A chip factory moves 300 mm wafer pods (FOUPs) on an overhead hoist track. When a process tool is busy, vehicles wait or carry pods back to the stocker. The factory needs a storage rack, hung from the ceiling at the track, that parks six pods and tells the transport controller which places are taken. A broken sensor wire must read as "taken".

Vehicles have two stopping points at each rack, 610 mm apart. At a stop the hoist lowers straight down, or first slides out to either side. Pods rest on SEMI E57 coupling pins, with their bases 10 to 12 mm below the pin tips and a 40 mm recess in the middle. Ceiling channels every 600 mm take M8 bolts anywhere across the track.

The rack works in a cleanroom at 18 to 28 °C and is wiped with alcohol and water. It is mid-priced factory equipment: cost counts, lost pods count more. We need 200 a year. The maker is an equipment builder with machining, sheet metal, welding, printing and assembly, and with suppliers of castings, profiles, mouldings, coatings, springs, electronics and cables.

| Item | Target or limit |
|---|---|
| Pod | 430 x 356 x 335 mm, 9 kg |
| Free space round a pod | 20 mm |
| Pin places | within 0.3 mm |
| Sag under full pods | 3 mm |
| Length, width | 2600, 1700 mm |
| Lowest point below ceiling steel | 1900 mm |
| Empty mass | 220 kg |
| Vehicle channel | 560 mm wide, clear to 1150 mm below steel |
| Side transfer | clear from 320 to 1000 mm below steel, 650 mm each way from a stop |
| Sideways hoist reach | 570 mm |
| Adjustment | ±12 mm along, ±8 mm across, 80 mm in height |
| Earthquake, full | 0.6 g sideways, no pod lost |
| Hand on any part | 250 N |
| Hanger safety at rest | 5 |
| Sensor force on pod | 3 N |
| Supply | 24 V, 6 W |

The designer's answer:

**Six pods at two stops**

Each stop has to serve three pods. Stacking two levels at each side fails, because the hoist comes from above and reaches only the upper pod. So each stop gets one place under the track and one on either side: three rows of two.

The side rows lie 510 mm from the track. A pod rail reaches 228 mm inward from the middle of its row, so anything under 280 + 228 = 508 mm would enter the vehicle channel, and the hoist ends at 570 mm. The inner pod rails then stand 564 mm apart, and the hanger bars 625 mm.

The end posts' inner faces lie at x ±1080. The slide needs 305 + 650 = 955 mm, which leaves 125 mm spare at each end.

**Why the middle row hangs lower**

With all three rows at the side rows' height, middle pods would top out 1110 mm below the steel, above the 1150 mm line. With all three at the low height, the end frames would be straight and simpler, but eight posts would grow by 170 mm and give an earthquake a longer lever. I step the middle row down 170 mm and accept four short drops with mitred welds.

**The frame**

Two stepped weldments carry the shelves. They are mostly 60 x 40 x 5 mm tube in 6063-T6, sawn, drilled and TIG welded in a jig, then powder coated. Mitres and welded caps close the tube ends. On each side stands a ladder of two 40 mm square posts and a rung. The posts and rungs are extrusions with screw ports, so they need only sawing, drilling and tapping. Screws pass an 11 mm hole in the outer wall and clamp the inner wall; caps close the holes.

Head bars, two ties per side row and hanger bars are stacked on the posts, and M6 x 80 screws clamp each stack.

**Hanging, lining up and surviving an earthquake**

The full rack weighs 206 + 54 = 260 kg, or 319 N per rod on eight rods. The middle row hangs inboard of the side rows, so I allow 420 N on an inner rod.

I size for 0.6 g, which is 765 N on each end or 191 N per rod. A rod is free for 180 mm and held at both ends: 191 x 90 = 17 N·m. On an M10 thread that is about 280 MPa, or 300 with the pull, against 450 for A2-70. M8 rods would see about 550 and fail.

The rods also set the height. Four slots in each ceiling rail, 600 mm apart, take the M8 bolts of the ceiling channels and give ±15 mm along the track, and slots in the hanger bars ±10 mm across it. The head bars are forked so that the rods can pass.

**A shelf that carries pins and catches pods**

Each row has two extruded beams, 110 x 30 mm, with a 90 mm gap between them. The rear beam takes two pins a seat and 60% of the pod, 53 N. With I about 150,000 mm⁴, span L = 2160 and a = 775 mm from end to load, sag is P·a·(3L² − 4a²)/24EI = 1.9 mm, even if the ends could turn freely.

One plate under each pod could hold all three pins in a single machined part. But a 320 mm plate would catch a rocking pod only 160 mm from its centre. I put the plates between and beside the seats instead. Each pod bridges two of them by 70 mm a side, and is caught out to its full half width of 215 mm. Its base lies 2 to 4 mm above them.

The price is that a seat's pins sit in two beams. Each plate therefore spaces its beams with two dowels, and the pin seats are reamed in a jig. The pins are turned stainless steel, with a 10 mm fitted shank through both beam walls, and come out with one screw from below.

The side rows have fences 420 mm apart, which overlap the pods by 65 mm in height.

Fences stop sliding, not a hard push. Only weight holds a pod: about 16 N at its top edge starts it rocking (88 N x 60 mm / 335 mm), and 58 N would tip it over a fence (88 N x 178 mm / 270 mm), perhaps on to someone below. A hand can push with 250 N. So a pod rail runs above each fence from end to end, with its upper edge 329 mm above the pod's base and 6 mm below its top.

A pod must lean to reach the rail, which lifts the edge under the hand. A flat bar of 25 x 20 mm with its upper edge at 280 mm would also spring about 25 mm, and the pod would go over at about 150 N (88 N x 198 mm / 114 mm). The rail is therefore a hollow extrusion, 42 x 26 mm, with I about 49,000 mm⁴. Under 250 N it springs 14 mm at a seat and the pod leans 6.5°. The hand then pushes 41 mm above the rail's edge, where going over takes about 420 N (88 N x 195 mm / 41 mm). A harder push springs the rail further, so I count on 360 N. Spacers hold the rails off the posts, 404 mm apart, and a screw at each end comes through the post from inside the ladder.

The middle pods stand between the side rows. The widest gap beside their shelf is about 245 mm, and a pod's smallest side is 335 mm. At the ends of the side rows the posts stop a pod. At the ends of the middle row guards stand 355 mm above the beams. A pod shoved along to one drops off the last plate and leans 3.5° against it, with its far top edge 361 mm above the beams. It would go over a guard of 275 mm at 226 N (88 N x 221 mm / 86 mm); at 355 mm a hand on that edge has only 6 mm of lever.

**Knowing that a pod is seated**

A reflective sensor would depend on the colour and gloss of the pod's base. I use a sprung button whose stem cuts an infrared beam. It sits 32 mm from the pod's centre, clear of the 40 mm recess.

A seated pod presses it 2.1 to 4.1 mm. The light is cut at 1.4 mm and the stroke ends at 5 mm, so the pins always take the weight first. The output is high for "empty", so a lost plus or signal wire reads "taken".

The housing is moulded in PC-ABS and the button in acetal. A milled pedestal sets the height.

**Making 200 a year**

- Beams, posts, rungs and pod rails justify extrusion dies: the beams alone need about 2.6 km a year. The dies ask for even walls and screw ports at tapping size.
- Ties, floor strips and fences are drilled flat bar, and the pod rails' spacers drilled round bar.
- Ceiling rails, hanger bars and head bars are flat bar with milled slots.
- Shelf plates are milled from 19.05 mm plate and pocketed from below.
- Bare aluminium parts are anodised.

Screws, nuts, rods, dowels, spring pins, slot nuts, caps, plugs, tie mounts and the six-port input hub are bought.

**Order of assembly**

1. Weld the two carriers; screw up four ladders and six sensors; join ladders and carriers.
2. Fit the beams and slot nuts between the ends, then the floor strips, dowels and plates. Tighten the beam screws once the plates have spaced the beams. Fit the pins.
3. Fit brackets and fences, spacers and pod rails, then head bars, ties and hanger bars. Square the frame, tighten, cap the holes and plug the ends of the pod rails.
4. Fit pedestals, hub, leads and sensors.
5. On site, bolt up the ceiling rails with their rods, lift the rack onto them, line it up, level it and lock the nuts.

**Check against the brief**

- Six pods of 9 kg: met.
- Free space: met, 24 mm to the pod rails, for a pod whose depth is centred on its seat; an off-centre pod is to be checked.
- Pin places: to be tested. Seats are held within 0.1 mm in each beam; the two beams together must be measured, and the range of 10 °C adds about 0.05 mm between pins 230 mm apart.
- Sag: to be tested. The pods cause 1.9 mm, but a side beam also bears about 230 N of shelf and fence, up to 2.9 mm more on free ends: 4.8 mm in all, against 3. How far the end joints stiffen the beams must be worked out first, and the beams made deeper if that isn't enough.
- Length: met, 2280 mm, about 2340 with the cable loops. Width: met, 1504 mm.
- Lowest point: met, about 1700 mm at the lowest setting, leads included.
- Mass: met, 206 kg.
- Vehicle channel: met as drawn, 564 mm wide between the inner pod rails, but with only 2 mm to spare a side, so limits for weld distortion and rail straightness must be set to fit; middle pods stay 1205 mm below the steel with the rack raised 75 mm.
- Side transfer: met over the 80 mm of height asked for. Ties are at most 288 mm below the steel, and side pods at least 1035 mm.
- Hoist reach: met, 510 mm.
- Adjustment: met, ±15 and ±10 mm. The rods allow 170 mm of lift, but above 110 mm the side pods enter the transfer space.
- Earthquake: the rods hold, at 300 of 450 MPa. Swinging across, a rod pulls with about 1.6 kN (382 N x 1.1 m / 0.348 m, plus 420 N), which puts the ceiling rail at about 180 of 240 MPa. The posts reach about 21 MPa if the ties hold their tops stiffly and 42 if they don't, and their foot screws 3.3 to 6.5 kN of a 9 kN proof load. The beam screws pass that moment on over a lever of only 15 mm and must still be worked out. Pods staying on: to be tested; I estimate that one tips at 0.88 g.
- Hand load: met for the metal parts. Pin shank and fence reach about 84 MPa, a pod rail about 36, the fence bracket about 85, and a top tie pushed sideways at most 143 of about 170. Sensor housings, hub and leads are to be tested.
- Hanger safety: not shown. It is about 5.7 at the ceiling rail with 420 N on a rod, but falls below 5 above 478 N, and a rod left slack in levelling puts about 638 N on its neighbour. Either the rods' loads must be measured and evened out, or the rail made stronger.
- Sensor force: estimated 2.5 N at full stroke, to be tested.
- Supply: about 4 W (six sensors at 15 mA, and a 2 W hub), to be tested.
- "Taken" on a broken wire: met for the plus and signal wires; a broken ground wire is to be tested.
- Wiping: screws enter the shelves from below, so no heads stand on their tops; wiping out the plates' recesses, and particles, are to be tested, as are alcohol on the screwed PC-ABS housings and water at the button's gap.
- Cost: not costed; dies, weldments and bought parts must be priced before release.

Weak spots that stay open:

- A fence's long free end springs an estimated 36 mm under a hand, and the middle of a pod rail 16 mm. The brief sets no limit, so the buyer must say whether that will do.
- A pod pushed against a rail can come to rest on the tips of its pins, where it doesn't press the button. The transport controller must therefore lock a place that turns "empty" without a pick-up, until someone has looked. A taken place that reads "empty" misses the brief: the buyer hasn't yet said whether the controller can do this, and if it can't, the button needs a longer reach or the seat a second sensor.
- If the parts of a seat scatter by 0.4 mm, the button keeps 0.3 mm beyond its switching point and 0.5 mm before its stop; the tolerances must still be summed to confirm the 0.4 mm.
- The pod's base must be flat where the button meets it, which the pod maker must confirm.
- The light margin of the optical pair must be checked against its data sheets.

design.py (build123d, millimetres) builds the pieces and their assembly, and ends with product, the parts list, where each made piece names the folder of its shop programs. Its other words: bodies: what moves as one, the first standing still; joins: how the copies of a body hold; joints: a tree, each at 0 in the pose drawn; flexible: thin and springy; stops: copies that meet at the end of a range; springs: their two ends; order: each copy with the way it comes from, and how far; show: about six seconds of the product at work; stands: false if it is held, hung or bolted down; mounted: what a wall, door or bench holds; carries: the load of its use; yearly: how many are made in a year; spec: the ratings, loads, sizes and flows of such a product; harnesses: wires and cables with their ends, holds and runs, cut to length; tolerances: datums, sizes and fits that matter, by piece. Part 1 of 2:

FILE: design.py
"""Ceiling-hung buffer for six 300 mm FOUPs: two side rows, a lower row between them, a seating sensor at each seat."""
from itertools import pairwise
from math import radians, tan

from build123d import *

# Layout: x runs along the rows, y across them
END_X = 1100                      # middle of an end frame
FRAME_T, EDGE_R = 40, 1           # thickness of an end frame, and the corners of its sections
ROW_Y, LOW_Z, DROP_L = 510, 17, 170
SIDE_Z = LOW_Z + DROP_L
ROWS = [(-ROW_Y, SIDE_Z), (0, LOW_Z), (ROW_Y, SIDE_Z)]   # middle of each row, at the underside of its beams
PITCH = 610
PLATE_X, SEAT_X = (-PITCH, 0, PITCH), (-PITCH / 2, PITCH / 2)

# Screw holes
THREAD_PITCH = {4: 0.7, 5: 0.8, 6: 1, 10: 1.5}
CLEAR = {4: 4.5, 5: 5.5, 6: 6.6}
CBORE_D, CBORE_H, CSINK_D, DRILL_POINT = 11, 6.5, 13.5, 118
PORT_D, PORT_BOSS, PORT_TAP, VOID_R = 5, 11, 24, 1.5   # extruded screw ports, tapped M6

# Welded carrier, with the guard of the lower row
TUBE_H, TUBE_WALL, CAP_T, DROP_Y = 60, 5, 3, 275
GUARD_W, GUARD_H, GUARD_TUBE, GUARD_WALL, VENT_D = 285, 325, 30, 3, 6
GUARD_Y, LEG_L = (GUARD_W - GUARD_TUBE) / 2, GUARD_H - GUARD_TUBE / 2

# Ladder ends
SHELF_W, POST_L, WALL = 310, 1135, 3
POST_Y, POST_PORT = (SHELF_W - FRAME_T) / 2, 9.5
RUNG_L, RUNG_H, RUNG_UP, RUNG_PORT = SHELF_W - 2 * FRAME_T, 55, 710, 20.5
CROSS_OUT, CROSS_IN = SHELF_W / 2 - CAP_T, DROP_Y - ROW_Y   # ends of a cross member, from the middle of its row

# Top frame and hangers
HEAD_L, HEAD_T, HANGER_L, HANGER_T = 340, 20, 395, 15
TIE_L, TIE_T, TIE_H = 2 * END_X + FRAME_T, 12, 40
RAIL_L, RAIL_W, RAIL_H, RAIL_Z = 2265, 20, 35, 1650
ROD_Y, ROD_L, ROD_IN, ROD_TAP = 174, 250, 20, 23
# Crossed slots line the rack up with the hoist's track; a fork in each end of the head bars lets the rods pass
SHIFT_X, SHIFT_Y, RAIL_SLOT, HANGER_SLOT, FORK_W = 15, 10, 9.5, 12.7, 15.9
CEILING_BOLTS = [(x, 0) for x in (-900, -300, 300, 900)]   # the site's M8 bolts, on the ceiling's 600 module
ROD_PLACES = [(0, -ROD_Y), (0, ROD_Y)]
THIN_NUT_H, WASHER_T = 5, 2.5
HEAD_UP = TUBE_H + POST_L
HANGER_UP = HEAD_UP + HEAD_T + TIE_H
POST_SCREWS = [(x, y) for y in (-POST_Y, POST_Y) for x in (-POST_PORT, POST_PORT)]
TIE_SCREWS = [(end + x, 0) for end in (-END_X, END_X) for x in (-POST_PORT, POST_PORT)]

# Shelves
BEAM_L, BEAM_W, BEAM_H, BEAM_R = 2 * END_X - FRAME_T, 110, 30, 2
BEAM_Y, BEAM_PORTS = (SHELF_W - BEAM_W) / 2, (65, 145.5)
DECK_T, WEB_Y = 4.5, 133          # the beam's top wall and outer web
SLOT_W, SLOT_ROOM, SLOT_LIP, SLOT_DEEP, SLOT_R = 8.2, 20, 4.5, 12.2, 0.4   # T-slot 8 of the 40 series
STRIP_T, STRIP_SCREW_Y, LEAD_BORE, LEAD_MOUTH = 12, 40, 14, 20
STRIP_W = 120                     # laps under both beams to take the plate screws
PLATE_L, PLATE_W, PLATE_T, PLATE_R = 320, 345, 19.05, 2   # 3/4 inch plate
NOTCH_L, NOTCH_W = 140, 25
NOTCH_R = 7                       # inside corners
RECESS_D, RECESS_H, RECESS_X = 78, 10, (-90, 0, 90)
POCKET_L, POCKET_W, POCKET_H, POCKET_R, POCKET_Y = 290, 80, 14, 10, 103   # lighten the plate from below
PLATE_SCREW_X, PLATE_SCREW_Y, PLATE_TAP = 135, 52.5, 14.5
PLATE_SCREWS = [(x, y) for x in (-PLATE_SCREW_X, PLATE_SCREW_X) for y in (-PLATE_SCREW_Y, PLATE_SCREW_Y)]
SHELF_SCREWS = [(plate + x, y) for plate in PLATE_X for x, y in PLATE_SCREWS]
# Each plate spaces its two beams by a dowel in each: tight in the beam, a slip fit in the plate
DOWEL_D, DOWEL_L, DOWEL_FIT, DOWEL_Y, DOWEL_DEEP, REAM_STOCK, REAM_ROOM = 6, 35, 0.02, 55, 10, 0.2, 2
PLATE_DOWELS = [(0, -DOWEL_Y), (0, DOWEL_Y)]
SHELF_DOWELS = [(plate + x, y) for plate in PLATE_X for x, y in PLATE_DOWELS]
STRIP_SCREWS = [(x, y) for x in (-END_X, END_X) for y in (-STRIP_SCREW_Y, STRIP_SCREW_Y)]

# Fences
FENCE_T, FENCE_H, FENCE_Y, FENCE_UP = 20, 40, 230, 97   # outer face, and height of the middle
BRACKET_W, BRACKET_L, BRACKET_H, BRACKET_T = 45, 180, 120, 12
BRACKET_X, BRACKET_SCREW_X = (-515, SEAT_X[1]), (-12, 12)
BRACKET_Y, ACCESS_D = FENCE_Y + BRACKET_T, 20
FENCE_THREADS = [(bracket + x, 0) for bracket in BRACKET_X for x in BRACKET_SCREW_X]
# Two spring pins into the beam keep each bracket from slewing
SPRING_PIN_D, SPRING_PIN_L, SPRING_PIN_Y = 5, 20, (74, 141)
SPRING_PINS = [(x, side * y) for x in BRACKET_X for side in (-1, 1) for y in SPRING_PIN_Y]
# Pod rails above the fences, held off the posts by spacers: a hard push can't tip a pod over them
POD_RAIL_T, POD_RAIL_H, POD_RAIL_Y, POD_RAIL_UP = 26, 42, 228, 360   # outer face, and height of the middle
POD_RAIL_WALL, PLUG_L, PLUG_W = 5, 36, 16   # the rail's bore takes plugs for 40 x 20 tube
SPACER_D, SPACER_L = 25, POD_RAIL_Y - POD_RAIL_T - SHELF_W / 2

# Kinematic coupling pins to SEMI E57 round each sensor, with the pod's door toward +y
PIN_X, PIN_Y, LONE_PIN_Y = 115, 80, 120
PINS = [(-PIN_X, PIN_Y), (PIN_X, PIN_Y), (0, -LONE_PIN_Y)]
PIN_D, PIN_H, PIN_FLANK_R, PIN_STRAIGHT, PIN_FLAT = 12, 13, 9, 4.8, 1.3
DATUM_UP = 50                     # the pins' shoulders: the pod bridges two plates, which catch it if it rocks or lands askew
PIN_HEX, PIN_FOOT_H, HEX_CHAMFER = 17, DATUM_UP - BEAM_H, 2
PIN_BORE, PIN_FIT, SHANK_L, PIN_TAP, PIN_CHAMFER = 10, 0.03, BEAM_H - 0.5, 12, 0.5   # its seat is reamed through both walls of the beam
PIN_WASHER_T = 1.6
ROW_PINS = [(seat + x, y) for seat in SEAT_X for x, y in PINS]

# Sensor: heights from its underside
SENSOR_X = [seat - 30 for seat in SEAT_X]   # beside the hold-down recess in the middle of the pod's base
SENSOR_L, SENSOR_W, SENSOR_H, SENSOR_R = 52, 60, 20, 6
SEAM_Z, SKIN, DRAFT, BLEND = 9, 2, 1, 0.8
TUB_W, TUB_Y, TUB_R = 32, 5, 3
SENSOR_SCREWS, WELL_D, WELL_Z = [(-17.5, -21.5), (17.5, -21.5)], 12, 12
BUTTON_Y, BUTTON_D, BUTTON_TOP = 11, 14, 31
STROKE, SEATED, TRIP = 5, 3.1, 1.4   # the button's travel: in all, under a seated pod, and until the light is cut
POD_GAP = 2                       # a seated pod's base lies 1 to 3 above the pins' shoulders
# Inside the sensor
CASE_SCREWS, CASE_HEAD_Z, CASE_HOLE, CASE_PILOT, CASE_BOSS = [(-17.5, TUB_Y), (17.5, TUB_Y)], 2.5, 3.4, 2.4, 6
SLEEVE_D, SLEEVE_HOLE = 7, 7.2    # steel sleeves take the clamping force of the fixing screws
BAFFLE_D, BAFFLE_BORE, BAFFLE_TOP, SLIT_W, SLIT_Z = 8, 4.2, 11, 1.5, 6.5
SPIGOT_D, SPIGOT_TOP = 6.1, 12.5
COLLAR_D, COLLAR_Z, COLLAR_T, STEM_D, STEM_Z, PLAY = 17, 14.5, 1.5, 3.4, SLIT_Z + TRIP, 0.4
STOP_W, STOP_L, STOP_Y, STOP_GAP = 2.5, 16, 12, 1
BOARD_L, BOARD_W, BOARD_T, BOARD_R, BOARD_Z, BOARD_HOLE = 46, 26.5, 1.6, 2, 4.5, 8.8
SOCKET_L, SOCKET_W, RIB = 11, 8, 1.5
SPRING_D, SPRING_WIRE, SPRING_L = 7.6, 0.6, BUTTON_TOP - SKIN - BAFFLE_TOP

# Pedestal
SENSOR_UP = DATUM_UP + POD_GAP + SEATED - BUTTON_TOP
PEDESTAL_L, PEDESTAL_W, TABLE_T, FOOT_T = 105, 60, 7, 6
PEDESTAL_H = SENSOR_UP - FOOT_T
NECK_L, NECK_W, PEDESTAL_R, PEDESTAL_TAP, SENSOR_TAP = 87, 52, 1, 13.5, 9.5
PEDESTAL_SCREWS = [(-30, 0), (30, 0)]

# Wiring
HUB_L, HUB_W, HUB_H, HUB_LUG, HUB_SCREW_Y, HUB_UP = 180, 30, 22, 12, 100, 40
HUB_PORTS, HUB_BUS, SOCKET_H = (-40, -20, 0, 20, 40, 60), -70, 4
EARTH_Y, TERMINAL_T, SPRING_WASHER_T = -190, 0.8, 1.2
FAR_THREADS = (EARTH_Y, -HUB_SCREW_Y, HUB_SCREW_Y)
LEAD, BUS, RISER = 3.5, 5.2, 9.4  # diameters: sensor lead, bus cable, and bus cable with earth wire
MOUNT_W, MOUNT_H, MOUNT_T, MOUNT_LUG, MOUNT_TAP, LEAD_Y = 10, 5, 1.5, 10, 8, 22
LEAD_MOUNTS = (-265, 40, 345, 690, 1030)   # the first and the third take the pull off the sensors' plugs
MOUNT_SCREWS = [(x + MOUNT_LUG, LEAD_Y) for x in LEAD_MOUNTS]
DROP_TIE_Z, BUS_TIES, BREAKOUT = 130, (340, 645, 900, 1255), 20

UP = (Align.CENTER, Align.CENTER, Align.MIN)
DOWN = (Align.CENTER, Align.CENTER, Align.MAX)


def facing(origin, way):
    """A place on a face, with z along its outward normal."""
    return Plane(origin, z_dir=way).location


def slope(height, angle=DRAFT):
    return height * tan(radians(angle))


def drill_depth(size, tap_depth):
    return tap_depth + 2 * THREAD_PITCH[size]


def blind_hole(size, depth, core, deep):
    """The room of a tapped or reamed hole under z = 0, with the drilled hole of radius core and the drill's point."""
    with BuildPart() as hole:
        with BuildSketch(Plane.XZ):
            Polygon((0, 0), (0, -deep - slope(core, 90 - DRILL_POINT / 2)), (core, -deep), (core, -depth),
                    (size / 2, -depth), (size / 2, 0), align=None)
        revolve()
    return hole.part


def blind_thread(size, depth):
    return blind_hole(size, depth, (size - THREAD_PITCH[size]) / 2, drill_depth(size, depth))


# ---- Carrier weldment
def mitred_tube(start, end, start_mitre, end_mitre, height=TUBE_H, wall=TUBE_WALL):
    """A tube along y; a positive mitre leans the top of its cut toward +y."""
    a, b = slope(height / 2, start_mitre), slope(height / 2, end_mitre)
    with BuildPart() as tube:
        with BuildSketch(Plane.XZ):
            RectangleRounded(FRAME_T, height, EDGE_R)
            Rectangle(FRAME_T - 2 * wall, height - 2 * wall, mode=Mode.SUBTRACT)
        extrude(amount=end - start + height, both=True)
        with BuildSketch(Plane.YZ):
            Polygon((start - a, -height / 2), (end - b, -height / 2), (end + b, height / 2), (start + a, height / 2), align=None)
        extrude(amount=FRAME_T, both=True, mode=Mode.INTERSECT)
    return tube.part


def shelf_bearer(start, end, start_mitre, end_mitre, hand=1):
    """A tube that takes the beams and floor strip of a row. Screw heads pass its outer wall and clamp the inner one."""
    with BuildPart() as tube:
        add(mitred_tube(start, end, start_mitre, end_mitre))
        with Locations(*[facing((hand * FRAME_T / 2, side * y, (BEAM_H - TUBE_H) / 2), (hand, 0, 0)) for side in (-1, 1) for y in BEAM_PORTS]):
            CounterBoreHole(CLEAR[6] / 2, CBORE_D / 2, TUBE_WALL)
        with Locations(*[(0, side * STRIP_SCREW_Y, -TUBE_H / 2) for side in (-1, 1)]):
            Cylinder(2.5, TUBE_WALL, align=UP, mode=Mode.SUBTRACT)
    return tube.part


def cross_member(hand):
    with BuildPart() as tube:
        add(shelf_bearer(CROSS_IN, CROSS_OUT, -45, 0, hand))
        with Locations(*[facing((x, y, -TUBE_H / 2), (0, 0, -1)) for x, y in POST_SCREWS]):
            CounterBoreHole(CLEAR[6] / 2, CBORE_D / 2, TUBE_WALL)
    return tube.part


def make_left_cross_member():
    return cross_member(-1)


def make_right_cross_member():
    return cross_member(1)


def make_near_carrier():
    with BuildPart() as tube:
        add(shelf_bearer(-DROP_Y, DROP_Y, 45, -45))
        with Locations(*[(0, side * GUARD_Y, TUBE_H / 2) for side in (-1, 1)]):
            Cylinder(VENT_D / 2, TUBE_WALL, align=DOWN, mode=Mode.SUBTRACT)   # vents of the guard
    return tube.part


def make_far_carrier():
    """Also tapped for the hub and the earth screw."""
    with BuildPart() as tube:
        add(make_near_carrier())
        with Locations(*[facing((FRAME_T / 2, y, HUB_UP - TUBE_H / 2), (1, 0, 0)) for y in FAR_THREADS]):
            Cylinder(2.5, TUBE_WALL, align=DOWN, mode=Mode.SUBTRACT)
    return tube.part


def make_drop():
    return mitred_tube(0, DROP_L, 45, 45)


def make_guard_leg():
    return mitred_tube(0, LEG_L, 0, -45, GUARD_TUBE, GUARD_WALL)


def make_guard_top():
    return mitred_tube(-GUARD_Y, GUARD_Y, -45, 45, GUARD_TUBE, GUARD_WALL)


def make_end_cap():
    with BuildPart() as cap:
        Box(FRAME_T, CAP_T, TUBE_H)
    return cap.part


# ---- Ladder ends, top frame and hangers
def ported_section(length, port):
    """A smooth hollow section with a screw port at two opposite walls."""
    with BuildSketch() as void:
        Rectangle(length - 2 * WALL, FRAME_T - 2 * WALL)
        with Locations((-port, 0), (port, 0)):
            Circle(PORT_BOSS / 2, mode=Mode.SUBTRACT)
        with PolarLocations(length / 2, 2):
            Rectangle(length - 2 * port, 2 * WALL, mode=Mode.SUBTRACT)
        fillet(void.vertices(), VOID_R)
    with BuildSketch() as section:
        RectangleRounded(length, FRAME_T, EDGE_R)
        add(void.sketch, mode=Mode.SUBTRACT)
        with Locations((-port, 0), (port, 0)):
            Circle(PORT_D / 2, mode=Mode.SUBTRACT)
    return section.sketch


def make_post():
    with BuildPart() as post:
        extrude(ported_section(FRAME_T, POST_PORT), POST_L)
        with Locations(*[(x, 0, z) for x in (-POST_PORT, POST_PORT) for z in (0, POST_L)]):
            Hole(3, PORT_TAP)
        with Locations(*[facing((0, FRAME_T / 2, RUNG_UP + z), (0, 1, 0)) for z in (-RUNG_PORT, RUNG_PORT)]):
            CounterBoreHole(CLEAR[6] / 2, CBORE_D / 2, FRAME_T - WALL)
        with Locations(facing((0, -FRAME_T / 2, POD_RAIL_UP - TUBE_H), (0, -1, 0))):   # a pod rail's screw, from inside the ladder
            CounterBoreHole(CLEAR[6] / 2, CBORE_D / 2, FRAME_T - WALL)
    return post.part


def make_rung():
    with BuildPart() as rung:
        extrude(ported_section(RUNG_H, RUNG_PORT), RUNG_L)
        with Locations(*[(x, 0, z) for x in (-RUNG_PORT, RUNG_PORT) for z in (0, RUNG_L)]):
            Hole(3, PORT_TAP)
    return rung.part


def make_head_bar():
    with BuildPart() as bar:
        Box(FRAME_T, HEAD_L, HEAD_T, align=UP)
        with Locations(*POST_SCREWS):
            Hole(CLEAR[6] / 2)
        with BuildSketch(), Locations(*ROD_PLACES):
            SlotCenterToCenter(2 * SHIFT_Y, FORK_W, rotation=90)
        extrude(amount=HEAD_T, mode=Mode.SUBTRACT)
    return bar.part


def make_top_tie():
    with BuildPart() as tie:
        Box(TIE_L, TIE_T, TIE_H, align=UP)
        with Locations(*TIE_SCREWS):
            Hole(CLEAR[6] / 2)
    return tie.part


def make_hanger_bar():
    with BuildPart() as bar:
        Box(FRAME_T, HANGER_L, HANGER_T, align=UP)
        with Locations(*[(x, y, HANGER_T) for x, y in POST_SCREWS]):
            CounterBoreHole(CLEAR[6] / 2, CBORE_D / 2, CBORE_H)
        with BuildSketch(), Locations(*ROD_PLACES):
            SlotCenterToCenter(2 * SHIFT_Y, HANGER_SLOT, rotation=90)
        extrude(amount=HANGER_T, mode=Mode.SUBTRACT)
    return bar.part


def make_ceiling_rail():
    thread = blind_thread(10, ROD_TAP)
    with BuildPart() as rail:
        Box(RAIL_L, RAIL_W, RAIL_H, align=UP)
        with Locations(*[facing((x, 0, 0), (0, 0, -1)) for x in (-END_X, END_X)]):
            add(thread, mode=Mode.SUBTRACT)
        with BuildSketch(), Locations(*CEILING_BOLTS):
            SlotCenterToCenter(2 * SHIFT_X, RAIL_SLOT)
        extrude(amount=RAIL_H, mode=Mode.SUBTRACT)
    return rail.part


# ---- Shelves
def beam_ports(side):
    return [side * (y - BEAM_Y) for y in BEAM_PORTS]


def on_beam(places, side):
    """Those places of a row that lie on its front (-1) or rear (+1) beam, from the middle of that beam."""
    return [(x, y - side * BEAM_Y) for x, y in places if y * side > 0]


def beam_section(side):
    """A smooth plank with three webs, a screw port on the inner web and on the outer wall, and a T-slot in the underside."""
    inner, outer = ports = [(y, 0) for y in beam_ports(side)]
    with BuildSketch() as voids:
        with Locations((0, (WALL - DECK_T) / 2)):
            Rectangle(BEAM_W - 2 * WALL, BEAM_H - WALL - DECK_T)
        with Locations(inner, (0, 0), (side * (WEB_Y - BEAM_Y), 0)):
            Rectangle(WALL, BEAM_H, mode=Mode.SUBTRACT)
        with Locations(Pos(inner) * Rot(Z=90)):
            Circle(PORT_BOSS / 2, mode=Mode.SUBTRACT)
        with Locations(Pos(outer) * Pos(X=side * WALL / 2)):
            Rectangle(PORT_BOSS + WALL, PORT_BOSS, mode=Mode.SUBTRACT)
        with Locations((0, -BEAM_H / 2)):
            Rectangle(SLOT_ROOM + 2 * WALL, 2 * (SLOT_DEEP + WALL), mode=Mode.SUBTRACT)
        fillet(voids.vertices(), VOID_R)
    with BuildSketch() as section:
        Rectangle(BEAM_W, BEAM_H)
        with Locations((0, SLOT_DEEP - BEAM_H / 2)):
            Rectangle(SLOT_ROOM, SLOT_DEEP - SLOT_LIP, align=DOWN[1:], mode=Mode.SUBTRACT)
            Rectangle(SLOT_W, SLOT_DEEP, align=DOWN[1:], mode=Mode.SUBTRACT)
        fillet(section.vertices().filter_by_position(Axis.X, -SLOT_ROOM, SLOT_ROOM), SLOT_R)
        fillet(section.vertices().group_by(Axis.X)[0] + section.vertices().group_by(Axis.X)[-1], BEAM_R)
        add(voids.sketch, mode=Mode.SUBTRACT)
        with Locations(*ports):
            Circle(PORT_D / 2, mode=Mode.SUBTRACT)
    return section.sketch


def shelf_beam(side):
    with BuildPart() as beam:
        extrude(Plane.YZ * beam_section(side), BEAM_L / 2, both=True)
        with Locations(*[facing((end * BEAM_L / 2, y, 0), (end, 0, 0)) for end in (-1, 1) for y in beam_ports(side)]):
            Hole(3, PORT_TAP)
        with Locations(*on_beam(SHELF_SCREWS, side)):
            Hole(CLEAR[6] / 2)
        with Locations(*on_beam(ROW_PINS, side)):
            Hole(PIN_BORE / 2)
        with Locations(*[(x, y, BEAM_H / 2) for x, y in on_beam(SHELF_DOWELS, side)]):
            Hole((DOWEL_D - DOWEL_FIT) / 2, DECK_T)
        with Locations(*[(x, y, -BEAM_H / 2) for x, y in on_beam(SPRING_PINS, side)]):
            Hole(SPRING_PIN_D / 2, WALL)
    return beam.part


def make_front_beam():
    return shelf_beam(-1)


def make_rear_beam():
    return shelf_beam(1)


def make_floor_strip():
    thread = blind_thread(4, MOUNT_TAP)
    with BuildPart() as strip:
        Box(TIE_L, STRIP_W, STRIP_T, align=UP)
        with Locations(*SHELF_SCREWS):
            Hole(CLEAR[6] / 2)
        with Locations(*STRIP_SCREWS):
            Hole(CLEAR[5] / 2)
        with Locations(*[(x, 0) for x in SENSOR_X]):
            with Locations(Pos(Z=STRIP_T), Rot(X=180)):
                CounterSinkHole(LEAD_BORE / 2, LEAD_MOUTH / 2, STRIP_T, 90)   # no sharp edge at the lead
            with Locations(*PEDESTAL_SCREWS):
                Hole(CLEAR[6] / 2)
        with Locations(*[facing((x, y, 0), (0, 0, -1)) for x, y in MOUNT_SCREWS]):
            add(thread, mode=Mode.SUBTRACT)
    return strip.part


def plate_outline():
    with BuildSketch() as outline:
        Rectangle(PLATE_L, PLATE_W)
        with Locations((0, -PLATE_W / 2), (0, PLATE_W / 2)):
            RectangleRounded(NOTCH_L, 2 * NOTCH_W, NOTCH_R, mode=Mode.SUBTRACT)
        fillet(outline.vertices().group_by(Axis.Y)[0] + outline.vertices().group_by(Axis.Y)[-1], PLATE_R)
    return outline.sketch


def make_shelf_plate():
    thread = blind_thread(6, PLATE_TAP)
    seat = blind_hole(DOWEL_D + DOWEL_FIT, DOWEL_DEEP, (DOWEL_D - REAM_STOCK) / 2, DOWEL_DEEP + REAM_ROOM)
    with BuildPart() as plate:
        extrude(plate_outline(), PLATE_T)
        with Locations(*[(x, 0, PLATE_T) for x in RECESS_X]):
            Hole(RECESS_D / 2, RECESS_H)
        with BuildSketch():
            with Locations((0, -POCKET_Y), (0, POCKET_Y)):
                RectangleRounded(POCKET_L, POCKET_W, POCKET_R)
        extrude(amount=POCKET_H, mode=Mode.SUBTRACT)
        with Locations(*[facing((x, y, 0), (0, 0, -1)) for x, y in PLATE_SCREWS]):
            add(thread, mode=Mode.SUBTRACT)
        with Locations(*[facing((x, y, 0), (0, 0, -1)) for x, y in PLATE_DOWELS]):
            add(seat, mode=Mode.SUBTRACT)
    return plate.part


def make_coupling_pin():
    """A fitted shank, a hexagon that stands on the beam and takes a spanner, and the dome."""
    tip, shank, corners = PIN_FOOT_H + PIN_H, (PIN_BORE - PIN_FIT) / 2, PIN_HEX / 2 + HEX_CHAMFER - PIN_CHAMFER
    thread = blind_thread(6, PIN_TAP)
    with BuildPart() as pin:
        with BuildSketch(Plane.XZ) as half:
            with BuildLine():
                side = Polyline((PIN_FLAT / 2, tip), (0, tip), (0, -SHANK_L), (shank, -SHANK_L), (shank, 0), (corners, 0),
                                (corners, PIN_FOOT_H), (PIN_D / 2, PIN_FOOT_H), (PIN_D / 2, PIN_FOOT_H + PIN_STRAIGHT))
                RadiusArc(side @ 0, side @ 1, PIN_FLANK_R)
            make_face()
            chamfer(half.vertices().group_by(Axis.X)[-1], HEX_CHAMFER)
            chamfer(half.vertices().group_by(Axis.Y)[0].sort_by(Axis.X)[-1], PIN_CHAMFER)
        revolve()
        with BuildSketch():
            RegularPolygon(PIN_HEX / 2, 6, major_radius=False)
        extrude(amount=tip, both=True, mode=Mode.INTERSECT)
        with Locations(facing((0, 0, -SHANK_L), (0, 0, -1))):
            add(thread, mode=Mode.SUBTRACT)
    return pin.part


def make_fence():
    with BuildPart() as fence:
        Box(BEAM_L, FENCE_H, FENCE_T, align=UP)
        with Locations(*FENCE_THREADS):
            Hole(3)
    return fence.part


def make_pod_rail():
    with BuildPart() as rail:
        Box(TIE_L, POD_RAIL_H, POD_RAIL_T, align=UP)
        with Locations((0, 0, POD_RAIL_WALL)):
            Box(TIE_L, PLUG_L, PLUG_W, align=UP, mode=Mode.SUBTRACT)
        with Locations((-END_X, 0, POD_RAIL_T), (END_X, 0, POD_RAIL_T)):   # tapped in the wall toward the posts only
            Cylinder(3, POD_RAIL_WALL, align=DOWN, mode=Mode.SUBTRACT)
    return rail.part


def make_rail_plug():
    """Two ribs on its skirt grip the rail's bore; they are drawn as pressed in."""
    with BuildPart() as plug:
        Box(PLUG_L + 4, PLUG_W + 4, 3, align=UP)
        Box(PLUG_L - 1, PLUG_W - 1, 10, align=DOWN)
        with Locations((0, 0, -2), (0, 0, -6)):
            Box(PLUG_L, PLUG_W, 1, align=DOWN)
        Box(PLUG_L - 5, PLUG_W - 5, 10, align=DOWN, mode=Mode.SUBTRACT)
    return plug.part


def make_rail_spacer():
    with BuildPart() as spacer:
        Cylinder(SPACER_D / 2, SPACER_L, align=UP)
        Hole(CLEAR[6] / 2)
    return spacer.part


def make_fence_bracket():
    """A slice of angle, with its heel on the x axis."""
    with BuildPart() as bracket:
        with BuildSketch(Plane.YZ):
            Rectangle(BRACKET_L, BRACKET_T, align=Align.MIN)
            Rectangle(BRACKET_T, BRACKET_H, align=Align.MIN)
        extrude(amount=BRACKET_W / 2, both=True)
        with Locations(*[(x, BRACKET_Y - BEAM_Y) for x in BRACKET_SCREW_X]):
            Hole(CLEAR[6] / 2)
        with Locations(*[(0, BRACKET_Y - y) for y in SPRING_PIN_Y]):
            Hole(SPRING_PIN_D / 2)
        with Locations((0, BRACKET_Y - LONE_PIN_Y)):
            Hole(ACCESS_D / 2)   # clears a pin's screw and washer
        with Locations(*[facing((x, 0, BRACKET_T + FENCE_UP), (0, -1, 0)) for x in BRACKET_SCREW_X]):
            CounterSinkHole(CLEAR[6] / 2, CSINK_D / 2, counter_sink_angle=90)
    return bracket.part


# ---- Pedestal and seating sensor
def make_pedestal_foot():
    with BuildPart() as foot:
        Box(PEDESTAL_L, PEDESTAL_W, FOOT_T, align=UP)
        Hole(LEAD_BORE / 2)
        with Locations(*PEDESTAL_SCREWS):
            Hole(CLEAR[6] / 2)
    return foot.part


def make_pedestal():
    lower, upper = blind_thread(6, PEDESTAL_TAP), blind_thread(5, SENSOR_TAP)
    with BuildPart() as pedestal:
        with BuildSketch():
            RectangleRounded(NECK_L, NECK_W, PEDESTAL_R)
        extrude(amount=PEDESTAL_H)
        with Locations((0, 0, PEDESTAL_H)):
            Box(PEDESTAL_L, PEDESTAL_W, TABLE_T, align=DOWN)
        Hole(LEAD_BORE / 2)
        with Locations(*[facing((x, y, 0), (0, 0, -1)) for x, y in PEDESTAL_SCREWS]):
            add(lower, mode=Mode.SUBTRACT)
        with Locations(*[(x, y, PEDESTAL_H) for x, y in SENSOR_SCREWS]):
            add(upper, mode=Mode.SUBTRACT)
    return pedestal.part


def drafted(places, diameter, start, end, angle=DRAFT):
    """Round bosses or core pins that narrow from the height start to the height end."""
    with BuildPart() as cones:
        with Locations(*[facing((x, y, start), (0, 0, end - start)) for x, y in places]):
            Cone(diameter / 2, diameter / 2 - slope(abs(end - start), angle), abs(end - start), align=UP)
    return cones.part


def make_sensor_cover():
    roof, button = SENSOR_H - SKIN, [(0, BUTTON_Y)]
    with BuildPart() as cover:
        with BuildSketch(Plane.XY.offset(SEAM_Z)):
            RectangleRounded(SENSOR_L, SENSOR_W, SENSOR_R)
        extrude(amount=SENSOR_H - SEAM_Z, taper=DRAFT)
        fillet(cover.edges().group_by(Axis.Z)[-1], BLEND)
        with BuildSketch(Plane.XY.offset(SEAM_Z)):
            RectangleRounded(SENSOR_L - 2 * SKIN, SENSOR_W - 2 * SKIN, SENSOR_R - SKIN / 2)
        extrude(amount=roof - SEAM_Z, taper=DRAFT, mode=Mode.SUBTRACT)
        fillet(cover.edges(Select.LAST).group_by(Axis.Z)[-1], BLEND)
        # Wells for the two fixing screws
        add(drafted(SENSOR_SCREWS, WELL_D + 2 * SKIN, roof, SEAM_Z))
        add(drafted(SENSOR_SCREWS, WELL_D, SENSOR_H, WELL_Z), mode=Mode.SUBTRACT)
        with Locations(*SENSOR_SCREWS):
            Hole(SLEEVE_HOLE / 2)
        # The button's guide, whose lower end stops the collar
        add(drafted(button, BUTTON_D + 2 * SKIN, roof, COLLAR_Z + COLLAR_T))
        add(drafted(button, BUTTON_D + PLAY, COLLAR_Z + COLLAR_T, SENSOR_H, DRAFT / 2), mode=Mode.SUBTRACT)
        # Bosses that clamp the board
        add(drafted(CASE_SCREWS, CASE_BOSS, roof, BOARD_Z + BOARD_T, DRAFT / 2))
        add(drafted(CASE_SCREWS, CASE_PILOT, BOARD_Z + BOARD_T, roof, DRAFT / 2), mode=Mode.SUBTRACT)
    return cover.part


def make_sensor_base():
    deck, button = SEAM_Z - SKIN, [(0, BUTTON_Y)]
    with BuildPart() as base:
        with BuildSketch(Plane.XY.offset(SEAM_Z)):
            RectangleRounded(SENSOR_L, SENSOR_W, SENSOR_R)
        extrude(amount=-SKIN)
        with BuildSketch(Plane((0, TUB_Y, deck), x_dir=(1, 0, 0), z_dir=(0, 0, -1))):
            RectangleRounded(SENSOR_L, TUB_W, TUB_R)
        extrude(amount=deck, taper=DRAFT)
        with BuildSketch(Plane((0, TUB_Y, SEAM_Z), x_dir=(1, 0, 0), z_dir=(0, 0, -1))):
            RectangleRounded(SENSOR_L - 2 * SKIN, TUB_W - 2 * SKIN, TUB_R / 2)
        extrude(amount=deck, taper=DRAFT, mode=Mode.SUBTRACT)
        fillet(base.edges(Select.LAST).group_by(Axis.Z)[0], BLEND)
        # Feet under the fixing screws
        add(drafted(SENSOR_SCREWS, SLEEVE_HOLE + 2 * SKIN, deck, 0))
        add(drafted(SENSOR_SCREWS, SLEEVE_HOLE + PLAY, SEAM_Z, 0), mode=Mode.SUBTRACT)
        # Pads under the board, hollow for the heads of the case screws
        add(drafted(CASE_SCREWS, CASE_BOSS + 2 * SKIN, SKIN, BOARD_Z))
        add(drafted(CASE_SCREWS, CASE_BOSS + PLAY, 0, CASE_HEAD_Z), mode=Mode.SUBTRACT)
        with Locations(*CASE_SCREWS):
            Hole(CASE_HOLE / 2)
        Box(SOCKET_L, SOCKET_W, SKIN, align=UP, mode=Mode.SUBTRACT)
        # The baffle seats the spring on a spigot, guides the stem, and lets the beam through its slit; its two wings stop the collar
        add(drafted(button, BAFFLE_D, SKIN, BAFFLE_TOP, DRAFT / 2))
        add(drafted(button, SPIGOT_D, BAFFLE_TOP, SPIGOT_TOP))
        with BuildSketch(Plane.XY.offset(SKIN)):
            with Locations((0, STOP_Y)):
                Rectangle(STOP_W, STOP_L)
        extrude(amount=COLLAR_Z - STROKE - SKIN, taper=DRAFT / 2)
        add(drafted(button, BAFFLE_BORE, SPIGOT_TOP, SKIN, DRAFT / 2), mode=Mode.SUBTRACT)
        with BuildSketch(Plane((0, BUTTON_Y, SPIGOT_TOP), x_dir=(1, 0, 0), z_dir=(0, 0, -1))):
            Rectangle(BAFFLE_D + SKIN, SLIT_W)
        extrude(amount=SPIGOT_TOP - SLIT_Z, taper=DRAFT, mode=Mode.SUBTRACT)
        # Two ribs locate the cover, by its walls and its wells
        with Locations((0, (SENSOR_W - RIB - PLAY / 2) / 2 - SKIN, SEAM_Z)):
            Box(SENSOR_L - 2 * (SKIN + SENSOR_R), RIB, RIB, align=UP)
        with Locations((0, SENSOR_SCREWS[0][1] + (WELL_D + RIB) / 2 + SKIN, SEAM_Z)):
            Box(SENSOR_L - 2 * SKIN - PLAY, RIB, RIB, align=UP)
    return base.part


def make_button():
    """A hollow cap over the spring; its stem is the vane that breaks the beam."""
    axis, roof = [(0, 0)], BUTTON_TOP - SKIN
    with BuildPart() as button:
        add(drafted(axis, BUTTON_D, COLLAR_Z + COLLAR_T, BUTTON_TOP, DRAFT / 2))
        fillet(button.edges().group_by(Axis.Z)[-1], SKIN)
        with Locations((0, 0, COLLAR_Z)):
            Cylinder(COLLAR_D / 2, COLLAR_T, align=UP)
        add(drafted(axis, BUTTON_D - 2 * SKIN, COLLAR_Z, roof, DRAFT / 2), mode=Mode.SUBTRACT)
        add(drafted(axis, STEM_D, roof, STEM_Z, DRAFT / 2))
    return button.part


def make_button_spring():
    with BuildPart() as spring:
        Cylinder(SPRING_D / 2, SPRING_L, align=UP)
        Hole(SPRING_D / 2 - SPRING_WIRE)
    return spring.part


def make_sensor_board():
    with BuildPart() as board:
        with BuildSketch():
            with Locations((0, TUB_Y)):
                RectangleRounded(BOARD_L, BOARD_W, BOARD_R)
            with Locations((0, STOP_Y)):
                RectangleRounded(STOP_W + 2 * STOP_GAP, STOP_L + 2 * STOP_GAP, STOP_GAP, mode=Mode.SUBTRACT)
        extrude(amount=BOARD_T)
        with Locations((0, BUTTON_Y)):
            Hole(BOARD_HOLE / 2)
        with Locations(*CASE_SCREWS):
            Hole(CASE_HOLE / 2)
    return board.part


def make_screw(size, length, head_d, head_h, key, crown=0.5):
    with BuildPart() as screw:
        Cylinder(head_d / 2, head_h, align=UP)
        fillet(screw.edges().group_by(Axis.Z)[-1], crown)
        Cylinder(size / 2, length, align=DOWN)
        with BuildSketch(Plane.XY.offset(head_h)):
            RegularPolygon(key / 2, 6, major_radius=False)
        extrude(amount=-head_h / 2, mode=Mode.SUBTRACT)
    return screw.part


def make_button_head(length):
    return make_screw(6, length, 10.5, 3.3, 4, 2.8)


def make_fence_screw():
    with BuildPart() as screw:
        Cone(3, 6.7, 3.7, align=DOWN)
        Cylinder(3, 25, align=DOWN)
        with BuildSketch():
            RegularPolygon(2, 6, major_radius=False)
        extrude(amount=-2.5, mode=Mode.SUBTRACT)
    return screw.part


def make_hanger_rod():
    with BuildPart() as rod:
        Cylinder(5, ROD_L, align=DOWN)
    return rod.part


def make_dowel():
    with BuildPart() as dowel:
        Cylinder(DOWEL_D / 2, DOWEL_L, align=UP)
        chamfer(dowel.edges().filter_by(GeomType.CIRCLE), 0.6)
    return dowel.part


def make_spring_pin():
    with BuildPart() as pin:
        Cylinder(SPRING_PIN_D / 2, SPRING_PIN_L, align=UP)
        chamfer(pin.edges().filter_by(GeomType.CIRCLE), 0.5)
        Hole(SPRING_PIN_D / 2 - 1)
        with Locations((SPRING_PIN_D / 2, 0)):
            Box(SPRING_PIN_D, 0.6, SPRING_PIN_L, align=UP, mode=Mode.SUBTRACT)
    return pin.part


def make_nut(height, overall):
    with BuildPart() as nut:
        with BuildSketch():
            RegularPolygon(8, 6, major_radius=False)
        extrude(amount=height)
        Cylinder(7, overall, align=UP)
        Hole(5)
    return nut.part


def make_ring(outside, bore, height):
    with BuildPart() as ring:
        Cylinder(outside / 2, height, align=UP)
        Hole(bore / 2)
    return ring.part


def make_hole_cap():
    """Two ribs on its thin skirt are 0.4 larger than the hole."""
    with BuildPart() as cap:
        Cylinder(7, 0.8, align=UP)
        Cylinder(5.2, 4, align=DOWN)
        with Locations((0, 0, -0.8), (0, 0, -2)):
            Cylinder(CBORE_D / 2 + 0.2, 0.8, align=DOWN)
        Cylinder(4.2, 4, align=DOWN, mode=Mode.SUBTRACT)
    return cap.part


def make_slot_nut():
    with BuildPart() as nut:
        Box(7.8, 19, 5, align=DOWN)
        chamfer(nut.edges().filter_by(Axis.X).group_by(Axis.Z)[0], 2.5)
        Box(7.8, 7.8, 2.2, align=UP)
        Hole(3)
    return nut.part


def make_input_hub():
    # The bosses are threaded sockets
    with BuildPart() as hub:
        Box(HUB_W, HUB_L, HUB_H, align=UP)
        Box(HUB_W, 2 * HUB_SCREW_Y + 20, HUB_LUG, align=UP)
        with Locations((0, -HUB_SCREW_Y), (0, HUB_SCREW_Y)):
            Hole(CLEAR[5] / 2)
        with Locations(*[(0, y, HUB_H) for y in HUB_PORTS]):
            Cylinder(5, SOCKET_H, align=UP)
        with Locations((0, HUB_BUS, HUB_H)):
            Cylinder(7, SOCKET_H, align=UP)
    return hub.part


def make_tie_mount():
    """The lead lies along x on the bridge, and the tie passes under it; the lug takes a screw."""
    with BuildPart() as mount:
        Box(MOUNT_W, MOUNT_W, MOUNT_H, align=UP)
        Box(MOUNT_W / 2, MOUNT_W, MOUNT_H - MOUNT_T, align=UP, mode=Mode.SUBTRACT)
        with Locations((MOUNT_LUG / 2, 0)):
            Box(MOUNT_W + MOUNT_LUG, MOUNT_W, MOUNT_T, align=UP)
        with Locations((MOUNT_LUG, 0)):
            Hole(CLEAR[4] / 2)
    return mount.part


# ---- Places
SIGNS = (-1, 1)
FLIP = Rot(X=180)
SIDES = (Rot(Z=180), Rot())                                    # toward -y and +y
OUTER_X = END_X + FRAME_T / 2
rows = [Pos(0, y, z) for y, z in ROWS]
side_rows = rows[::2]
ends = [Pos(end * END_X, 0, 0) for end in SIGNS]
near, far = frames = [side * Pos(X=END_X) for side in SIDES]   # the two weldments, each with its x outward
halves = [frame * side for frame in frames for side in SIDES]
on_cross = Pos(0, ROW_Y, SIDE_Z + TUBE_H / 2)
ladders = [end * row for end in ends for row in side_rows]
posts = [ladder * side * Pos(0, POST_Y, TUBE_H) for ladder in ladders for side in SIDES]
# Mouths of the holes through which the frame's screws go in
beam_holes = [row * facing((end * OUTER_X, side * y, BEAM_H / 2), (end, 0, 0))
              for end in SIGNS for row in rows for side in SIGNS for y in BEAM_PORTS]
rung_holes = [post * facing((0, FRAME_T / 2, RUNG_UP + z), (0, 1, 0)) for post in posts for z in (-RUNG_PORT, RUNG_PORT)]
foot_holes = [ladder * Pos(x, y) * FLIP for ladder in ladders for x, y in POST_SCREWS]
rail_holes = [post * facing((0, -FRAME_T / 2, POD_RAIL_UP - TUBE_H), (0, -1, 0)) for post in posts]
rods = [ladder * Pos(place) for ladder in ladders for place in ROD_PLACES]
seats = [(x, y, z) for y, z in ROWS for x in SEAT_X]
pins = [row * Pos(place) for row in rows for place in ROW_PINS]
pedestals = [(x, y, z) for y, z in ROWS for x in SENSOR_X]
sensors = [Pos(x, y, z + SENSOR_UP) for x, y, z in pedestals]
brackets = [row * Pos(x, 0, 0) * side for side in SIDES for row in side_rows for x in BRACKET_X]   # rear ones first
on_far_face = Rot(Y=90)
hub_place, earth_place = [Pos(OUTER_X, y, LOW_Z + HUB_UP) * on_far_face for y in (0, EARTH_Y)]
mounts = [row * Pos(x, LEAD_Y, -STRIP_T) * FLIP for row in rows for x in LEAD_MOUNTS]

if __name__ == "__main__":
    def spread(piece, places):
        return [place * piece for place in places]

    frame_screw, small_screw = make_screw(6, 25, 10, 6, 5), make_screw(5, 20, 8.5, 5, 4)
    jam_nut, washer = make_nut(THIN_NUT_H, THIN_NUT_H), make_ring(30, 10.5, WASHER_T)
    assembly = Compound(children=[
        near * Pos(Z=LOW_Z + TUBE_H / 2) * make_near_carrier(),  # Near carrier-1
        far * Pos(Z=LOW_Z + TUBE_H / 2) * make_far_carrier(),  # Far carrier-1
        *spread(make_drop(), [p * Pos(0, DROP_Y, LOW_Z + TUBE_H / 2) * Rot(X=90) for p in halves]),  # Drop
        *spread(make_left_cross_member(), [p * on_cross for p in halves[::2]]),  # Left cross member
        *spread(make_right_cross_member(), [p * on_cross for p in halves[1::2]]),  # Right cross member
        *spread(make_end_cap(), [p * Pos(0, ROW_Y + CROSS_OUT + CAP_T / 2, SIDE_Z + TUBE_H / 2) for p in halves]),  # End cap
        *spread(make_guard_leg(), [p * Pos(0, GUARD_Y, LOW_Z + TUBE_H) * Rot(X=90) for p in halves]),  # Guard leg
        *spread(make_guard_top(), [end * Pos(Z=LOW_Z + TUBE_H + LEG_L) for end in ends]),  # Guard top
        *spread(make_post(), posts),  # Post
        *spread(make_rung(), [p * Pos(0, RUNG_L / 2, TUBE_H + RUNG_UP) * Rot(90, 0, 90) for p in ladders]),  # Rung
        *spread(make_head_bar(), [p * Pos(Z=HEAD_UP) for p in ladders]),  # Head bar
        *spread(make_top_tie(), [p * Pos(0, side * POST_Y, HEAD_UP + HEAD_T) for p in side_rows for side in SIGNS]),  # Top tie
        *spread(make_hanger_bar(), [p * Pos(Z=HANGER_UP) for p in ladders]),  # Hanger bar
        *spread(make_ceiling_rail(), [Pos(0, row * ROW_Y + side * ROD_Y, RAIL_Z) for row in SIGNS for side in SIGNS]),  # Ceiling rail
        *spread(make_hanger_rod(), [p * Pos(Z=RAIL_Z - SIDE_Z + ROD_IN) for p in rods]),  # Hanger rod
        *spread(jam_nut, [p * Pos(Z=RAIL_Z - SIDE_Z - THIN_NUT_H) for p in rods]),  # Jam nut
        *spread(jam_nut, [p * Pos(Z=HANGER_UP + HANGER_T + WASHER_T) for p in rods]),  # Jam nut
        *spread(washer, [p * Pos(Z=HANGER_UP + z) for z in (-WASHER_T, HANGER_T) for p in rods]),  # Washer
        *spread(make_nut(8.4, 11.4), [p * Pos(Z=HANGER_UP - WASHER_T) * FLIP for p in rods]),  # Lock nut
        *spread(make_front_beam(), [p * Pos(0, -BEAM_Y, BEAM_H / 2) for p in rows]),  # Front beam
        *spread(make_rear_beam(), [p * Pos(0, BEAM_Y, BEAM_H / 2) for p in rows]),  # Rear beam
        *spread(make_floor_strip(), [p * Pos(Z=-STRIP_T) for p in rows]),  # Floor strip
        *spread(make_shelf_plate(), [p * Pos(x, 0, BEAM_H) for p in rows for x in PLATE_X]),  # Shelf plate
        *spread(make_coupling_pin(), [p * Pos(Z=BEAM_H) for p in pins]),  # Coupling pin
        *spread(make_dowel(), [p * Pos(x, y, WALL) for p in rows for x, y in SHELF_DOWELS]),  # Dowel
        *spread(make_fence_bracket(), [p * Pos(0, -BRACKET_Y, -BRACKET_T) for p in brackets]),  # Fence bracket
        *spread(make_fence(), [p * Pos(0, y, FENCE_UP) * Rot(X=90) for p in side_rows for y in (FENCE_T - FENCE_Y, FENCE_Y)]),  # Fence
        *spread(make_pod_rail(), [p * side * Pos(0, POD_RAIL_Y, POD_RAIL_UP) * Rot(X=90) for p in side_rows for side in SIDES]),  # Pod rail
        *spread(make_rail_plug(), [p * Pos(end * OUTER_X, side * (POD_RAIL_Y - POD_RAIL_T / 2), POD_RAIL_UP) * Rot(Y=end * 90)
                                   for end in SIGNS for p in side_rows for side in SIGNS]),  # Rail plug
        *spread(make_rail_spacer(), [p * facing((0, FRAME_T / 2, POD_RAIL_UP - TUBE_H), (0, 1, 0)) for p in posts]),  # Rail spacer
        *spread(make_pedestal_foot(), [Pos(at) for at in pedestals]),  # Pedestal foot
        *spread(make_pedestal(), [Pos(at) * Pos(Z=FOOT_T) for at in pedestals]),  # Pedestal
        *spread(make_sensor_base(), sensors),  # Sensor base
        *spread(make_sensor_board(), [p * Pos(Z=BOARD_Z) for p in sensors]),  # Sensor board
        *spread(make_button_spring(), [p * Pos(0, BUTTON_Y, BAFFLE_TOP) for p in sensors]),  # Button spring
        *spread(make_button(), [p * Pos(Y=BUTTON_Y) for p in sensors]),  # Button
        *spread(make_sensor_cover(), sensors),  # Sensor cover
        hub_place * make_input_hub(),  # Input hub-1
        *spread(make_tie_mount(), mounts),  # Tie mount
        *spread(frame_screw, [p * Pos(Z=TUBE_WALL - FRAME_T) for p in beam_holes]),  # Beam screw
        *spread(frame_screw, [p * Pos(Z=WALL - FRAME_T) for p in rung_holes]),  # Rung screw
        *spread(make_screw(6, 60, 10, 6, 5), [p * Pos(Z=WALL - FRAME_T) for p in rail_holes]),  # Rail screw
        *spread(frame_screw, [p * Pos(Z=TUBE_WALL - TUBE_H) for p in foot_holes]),  # Foot screw
        *spread(make_hole_cap(), beam_holes + rung_holes + foot_holes + rail_holes),  # Hole cap
        *spread(make_button_head(55), [p * Pos(x, y, -STRIP_T) * FLIP for p in rows for x, y in SHELF_SCREWS]),  # Plate screw
        *spread(make_screw(6, 80, 10, 6, 5), [p * Pos(x, y, HANGER_UP + HANGER_T - CBORE_H) for p in ladders for x, y in POST_SCREWS]),  # Post screw
        *spread(small_screw, [p * Pos(x, y, -STRIP_T) * FLIP for p in rows for x, y in STRIP_SCREWS]),  # Strip screw
        *spread(make_button_head(22), [p * Pos(x, -BEAM_Y, -BRACKET_T) * FLIP for p in brackets for x in BRACKET_SCREW_X]),  # Bracket screw
        *spread(make_slot_nut(), [p * Pos(x, -BEAM_Y, SLOT_LIP) * FLIP for p in brackets for x in BRACKET_SCREW_X]),  # Slot nut
        *spread(make_spring_pin(), [p * Pos(0, -y, -BRACKET_T) for p in brackets for y in SPRING_PIN_Y]),  # Spring pin
        *spread(make_fence_screw(), [p * Pos(x, -BRACKET_Y, FENCE_UP) * Rot(X=90) for p in brackets for x in BRACKET_SCREW_X]),  # Fence screw
        *spread(make_ring(18, 6.4, PIN_WASHER_T), [p * FLIP for p in pins]),  # Pin washer
        *spread(make_screw(6, 12, 10, 6, 5), [p * Pos(Z=-PIN_WASHER_T) * FLIP for p in pins]),  # Pin screw
        *spread(make_button_head(30), [Pos(at) * Pos(x, y, -STRIP_T) * FLIP for at in pedestals for x, y in PEDESTAL_SCREWS]),  # Pedestal screw
        *spread(make_ring(SLEEVE_D, CLEAR[5], WELL_Z), [p * Pos(x, y) for p in sensors for x, y in SENSOR_SCREWS]),  # Sensor sleeve
        *spread(make_screw(5, 20, 9.5, 2.75, 3, 2.3), [p * Pos(x, y, WELL_Z) for p in sensors for x, y in SENSOR_SCREWS]),  # Sensor screw
        *spread(make_screw(4, 8, 7.6, 2.2, 2.5, 1.8), [p * Pos(MOUNT_LUG, 0, MOUNT_T) for p in mounts]),  # Mount screw
        *spread(small_screw, [hub_place * Pos(0, side * HUB_SCREW_Y, HUB_LUG) for side in SIGNS]),  # Hub screw
        earth_place * Pos(Z=TERMINAL_T) * make_ring(9.2, 5.1, SPRING_WASHER_T),  # Spring washer-1
        earth_place * Pos(Z=TERMINAL_T + SPRING_WASHER_T) * make_screw(5, 10, 8.5, 5, 4),  # Earth screw-1
        *spread(make_screw(2.9, 13, 5.5, 2.4, 2, 1), [p * Pos(x, y, CASE_HEAD_Z) * FLIP for p in sensors for x, y in CASE_SCREWS]),  # Case screw
    ])


# ---- Product
ABOVE, BELOW, NEAR, FAR, FRONT, REAR = [0, 0, 1], [0, 0, -1], [-1, 0, 0], [1, 0, 0], [0, -1, 0], [0, 1, 0]
SEAT_NUMBERS = range(1, len(seats) + 1)
HAND, QUAKE = 250, 765   # newtons: a fitter's hand, and 0.6 g on each end of the full rack
CARRIERS = {1: "Near carrier-1", 2: "Far carrier-1"}


def names(piece, last, first=1):
    return [f"{piece}-{n}" for n in range(first, last + 1)]


def pair(piece, n):
    return names(piece, 2 * n, 2 * n - 1)


def put(copies, way, travel=100):
    return {"put": copies, "from": way, "travel": travel}


def made(material, finish, *pieces):
    return {name: {"folder": name.lower().replace(" ", "_"), "material": material, "finish": finish} for name in pieces}


def stainless(size, *pieces, **more):
    return {name: {"bought": size, "material": "stainless steel 304", "finish": "stainless steel", **more} for name in pieces}


def locked(size, *pieces):
    """A2-70, sold with a polyamide patch on the thread, which harms no plastic."""
    return stainless(f"{size} with locking patch", *pieces)


def crosses(n):
    return [f"Left cross member-{n}", f"Right cross member-{n}"]


def welds(n, carrier):
    return [[a, b, "weld"] for cross, drop, cap, leg in zip(crosses(n), pair("Drop", n), pair("End cap", n), pair("Guard leg", n))
            for a, b in ((drop, carrier), (drop, cross), (cap, cross), (leg, carrier), (leg, f"Guard top-{n}"))]


def carrier_steps(n, carrier):
    return [{"put": [carrier]}, put(pair("Guard leg", n), ABOVE), put([f"Guard top-{n}"], ABOVE),
            put(pair("Drop", n), ABOVE), put(crosses(n), ABOVE), put(pair("End cap", n), ABOVE)]


def ladder_steps(n):
    return [{"put": [f"Rung-{n}"]}] + [
        put(copies, way) for post, way in ((2 * n - 1, FRONT), (2 * n, REAR))
        for copies in ([f"Post-{post}"], pair("Rung screw", post), pair("Hole cap", len(beam_holes) // 2 + post))]


def end_steps(n):
    return [{"put": [f"@carrier {n}"]}, *[put([f"@ladder {k}"], ABOVE) for k in (2 * n - 1, 2 * n)],
            put(names("Foot screw", 8 * n, 8 * n - 7), BELOW)]


def sensor_steps(n):
    stack = [put([f"{piece}-{n}"], ABOVE, 40) for piece in ("Sensor board", "Button spring", "Button", "Sensor cover")]
    return [{"put": [f"Sensor base-{n}"]}, *stack, put(pair("Case screw", n), BELOW, 20)]


def tie(copy, at, along):
    return {"tie": copy, "at": at, "along": along}


def hub_socket(y, plug):
    return {"on": "Input hub-1", "by": plug, "at": [OUTER_X + HUB_H + SOCKET_H, y, LOW_Z + HUB_UP], "out": FAR}


def row_harness(row, to_drop, to_hub):
    """Two sensor leads: down through the pedestals, along the floor strip, and round the far carrier to the hub."""
    (y, z), side, count = ROWS[row], row - 1, len(LEAD_MOUNTS)
    bundles = [LEAD if x < SENSOR_X[1] else 2 * LEAD for x in LEAD_MOUNTS]
    holds = {f"t{k}": tie(f"Tie mount-{row * count + k + 1}", [x, y + LEAD_Y, z - STRIP_T - MOUNT_H - bundles[k] / 2], FAR)
             for k, x in enumerate(LEAD_MOUNTS)}
    spans = [b - a + 1 for a, b in pairwise(LEAD_MOUNTS)]
    holds["fork"] = {"at": list(Vector(holds["t2"]["at"]) - Vector(BREAKOUT, 0, 0)), "along": FAR}
    branches = (["t0", spans[0], "t1", spans[1] - BREAKOUT, "fork"], ["fork"])
    trunk, plugs, runs, cables = ["fork", BREAKOUT, "t2", spans[2], "t3", spans[3], "t4"], {}, [], []
    if side:
        holds["drop"] = tie(f"Drop-{3 + row // 2}", [OUTER_X + LEAD, side * DROP_Y, DROP_TIE_Z], BELOW)
        trunk += [to_drop, [OUTER_X + 15, y - side * 60, z - 15], "drop"]
    for k, x in enumerate(SENSOR_X):
        n = 2 * row + k + 1
        port = HUB_PORTS[n - 1]
        plugs |= {f"s{n}": {"board": f"Sensor board-{n}", "ref": "J1"}, f"p{n}": hub_socket(port, "M8 3")}
        loop = [OUTER_X + 85, port + side * 30, LOW_Z + HUB_UP + (10 if side else -22)]
        holds[f"t{2 * k}"]["after"] = "Sensor screw-1"   # until then the lead can be drawn up to the sensor
        runs += [[f"s{n}", 115 - k * BREAKOUT, [x, y, z - 5], *branches[k]], [trunk[-1], to_hub[k], loop, f"p{n}"]]
        cables += [{"kind": "3x0.14 grey PUR cable", "d": LEAD, "from": f"s{n}", "to": f"p{n}",
                    "cores": [["+24V", "1", "1", "brown", 0.06], ["GND", "2", "3", "blue", 0.06], ["OUT", "3", "4", "black", 0.05]]}]
    return {"name": f"Row {row + 1} leads", "after": "Mount screw-1", "ends": plugs, "holds": holds, "runs": [trunk, *runs], "cables": cables}
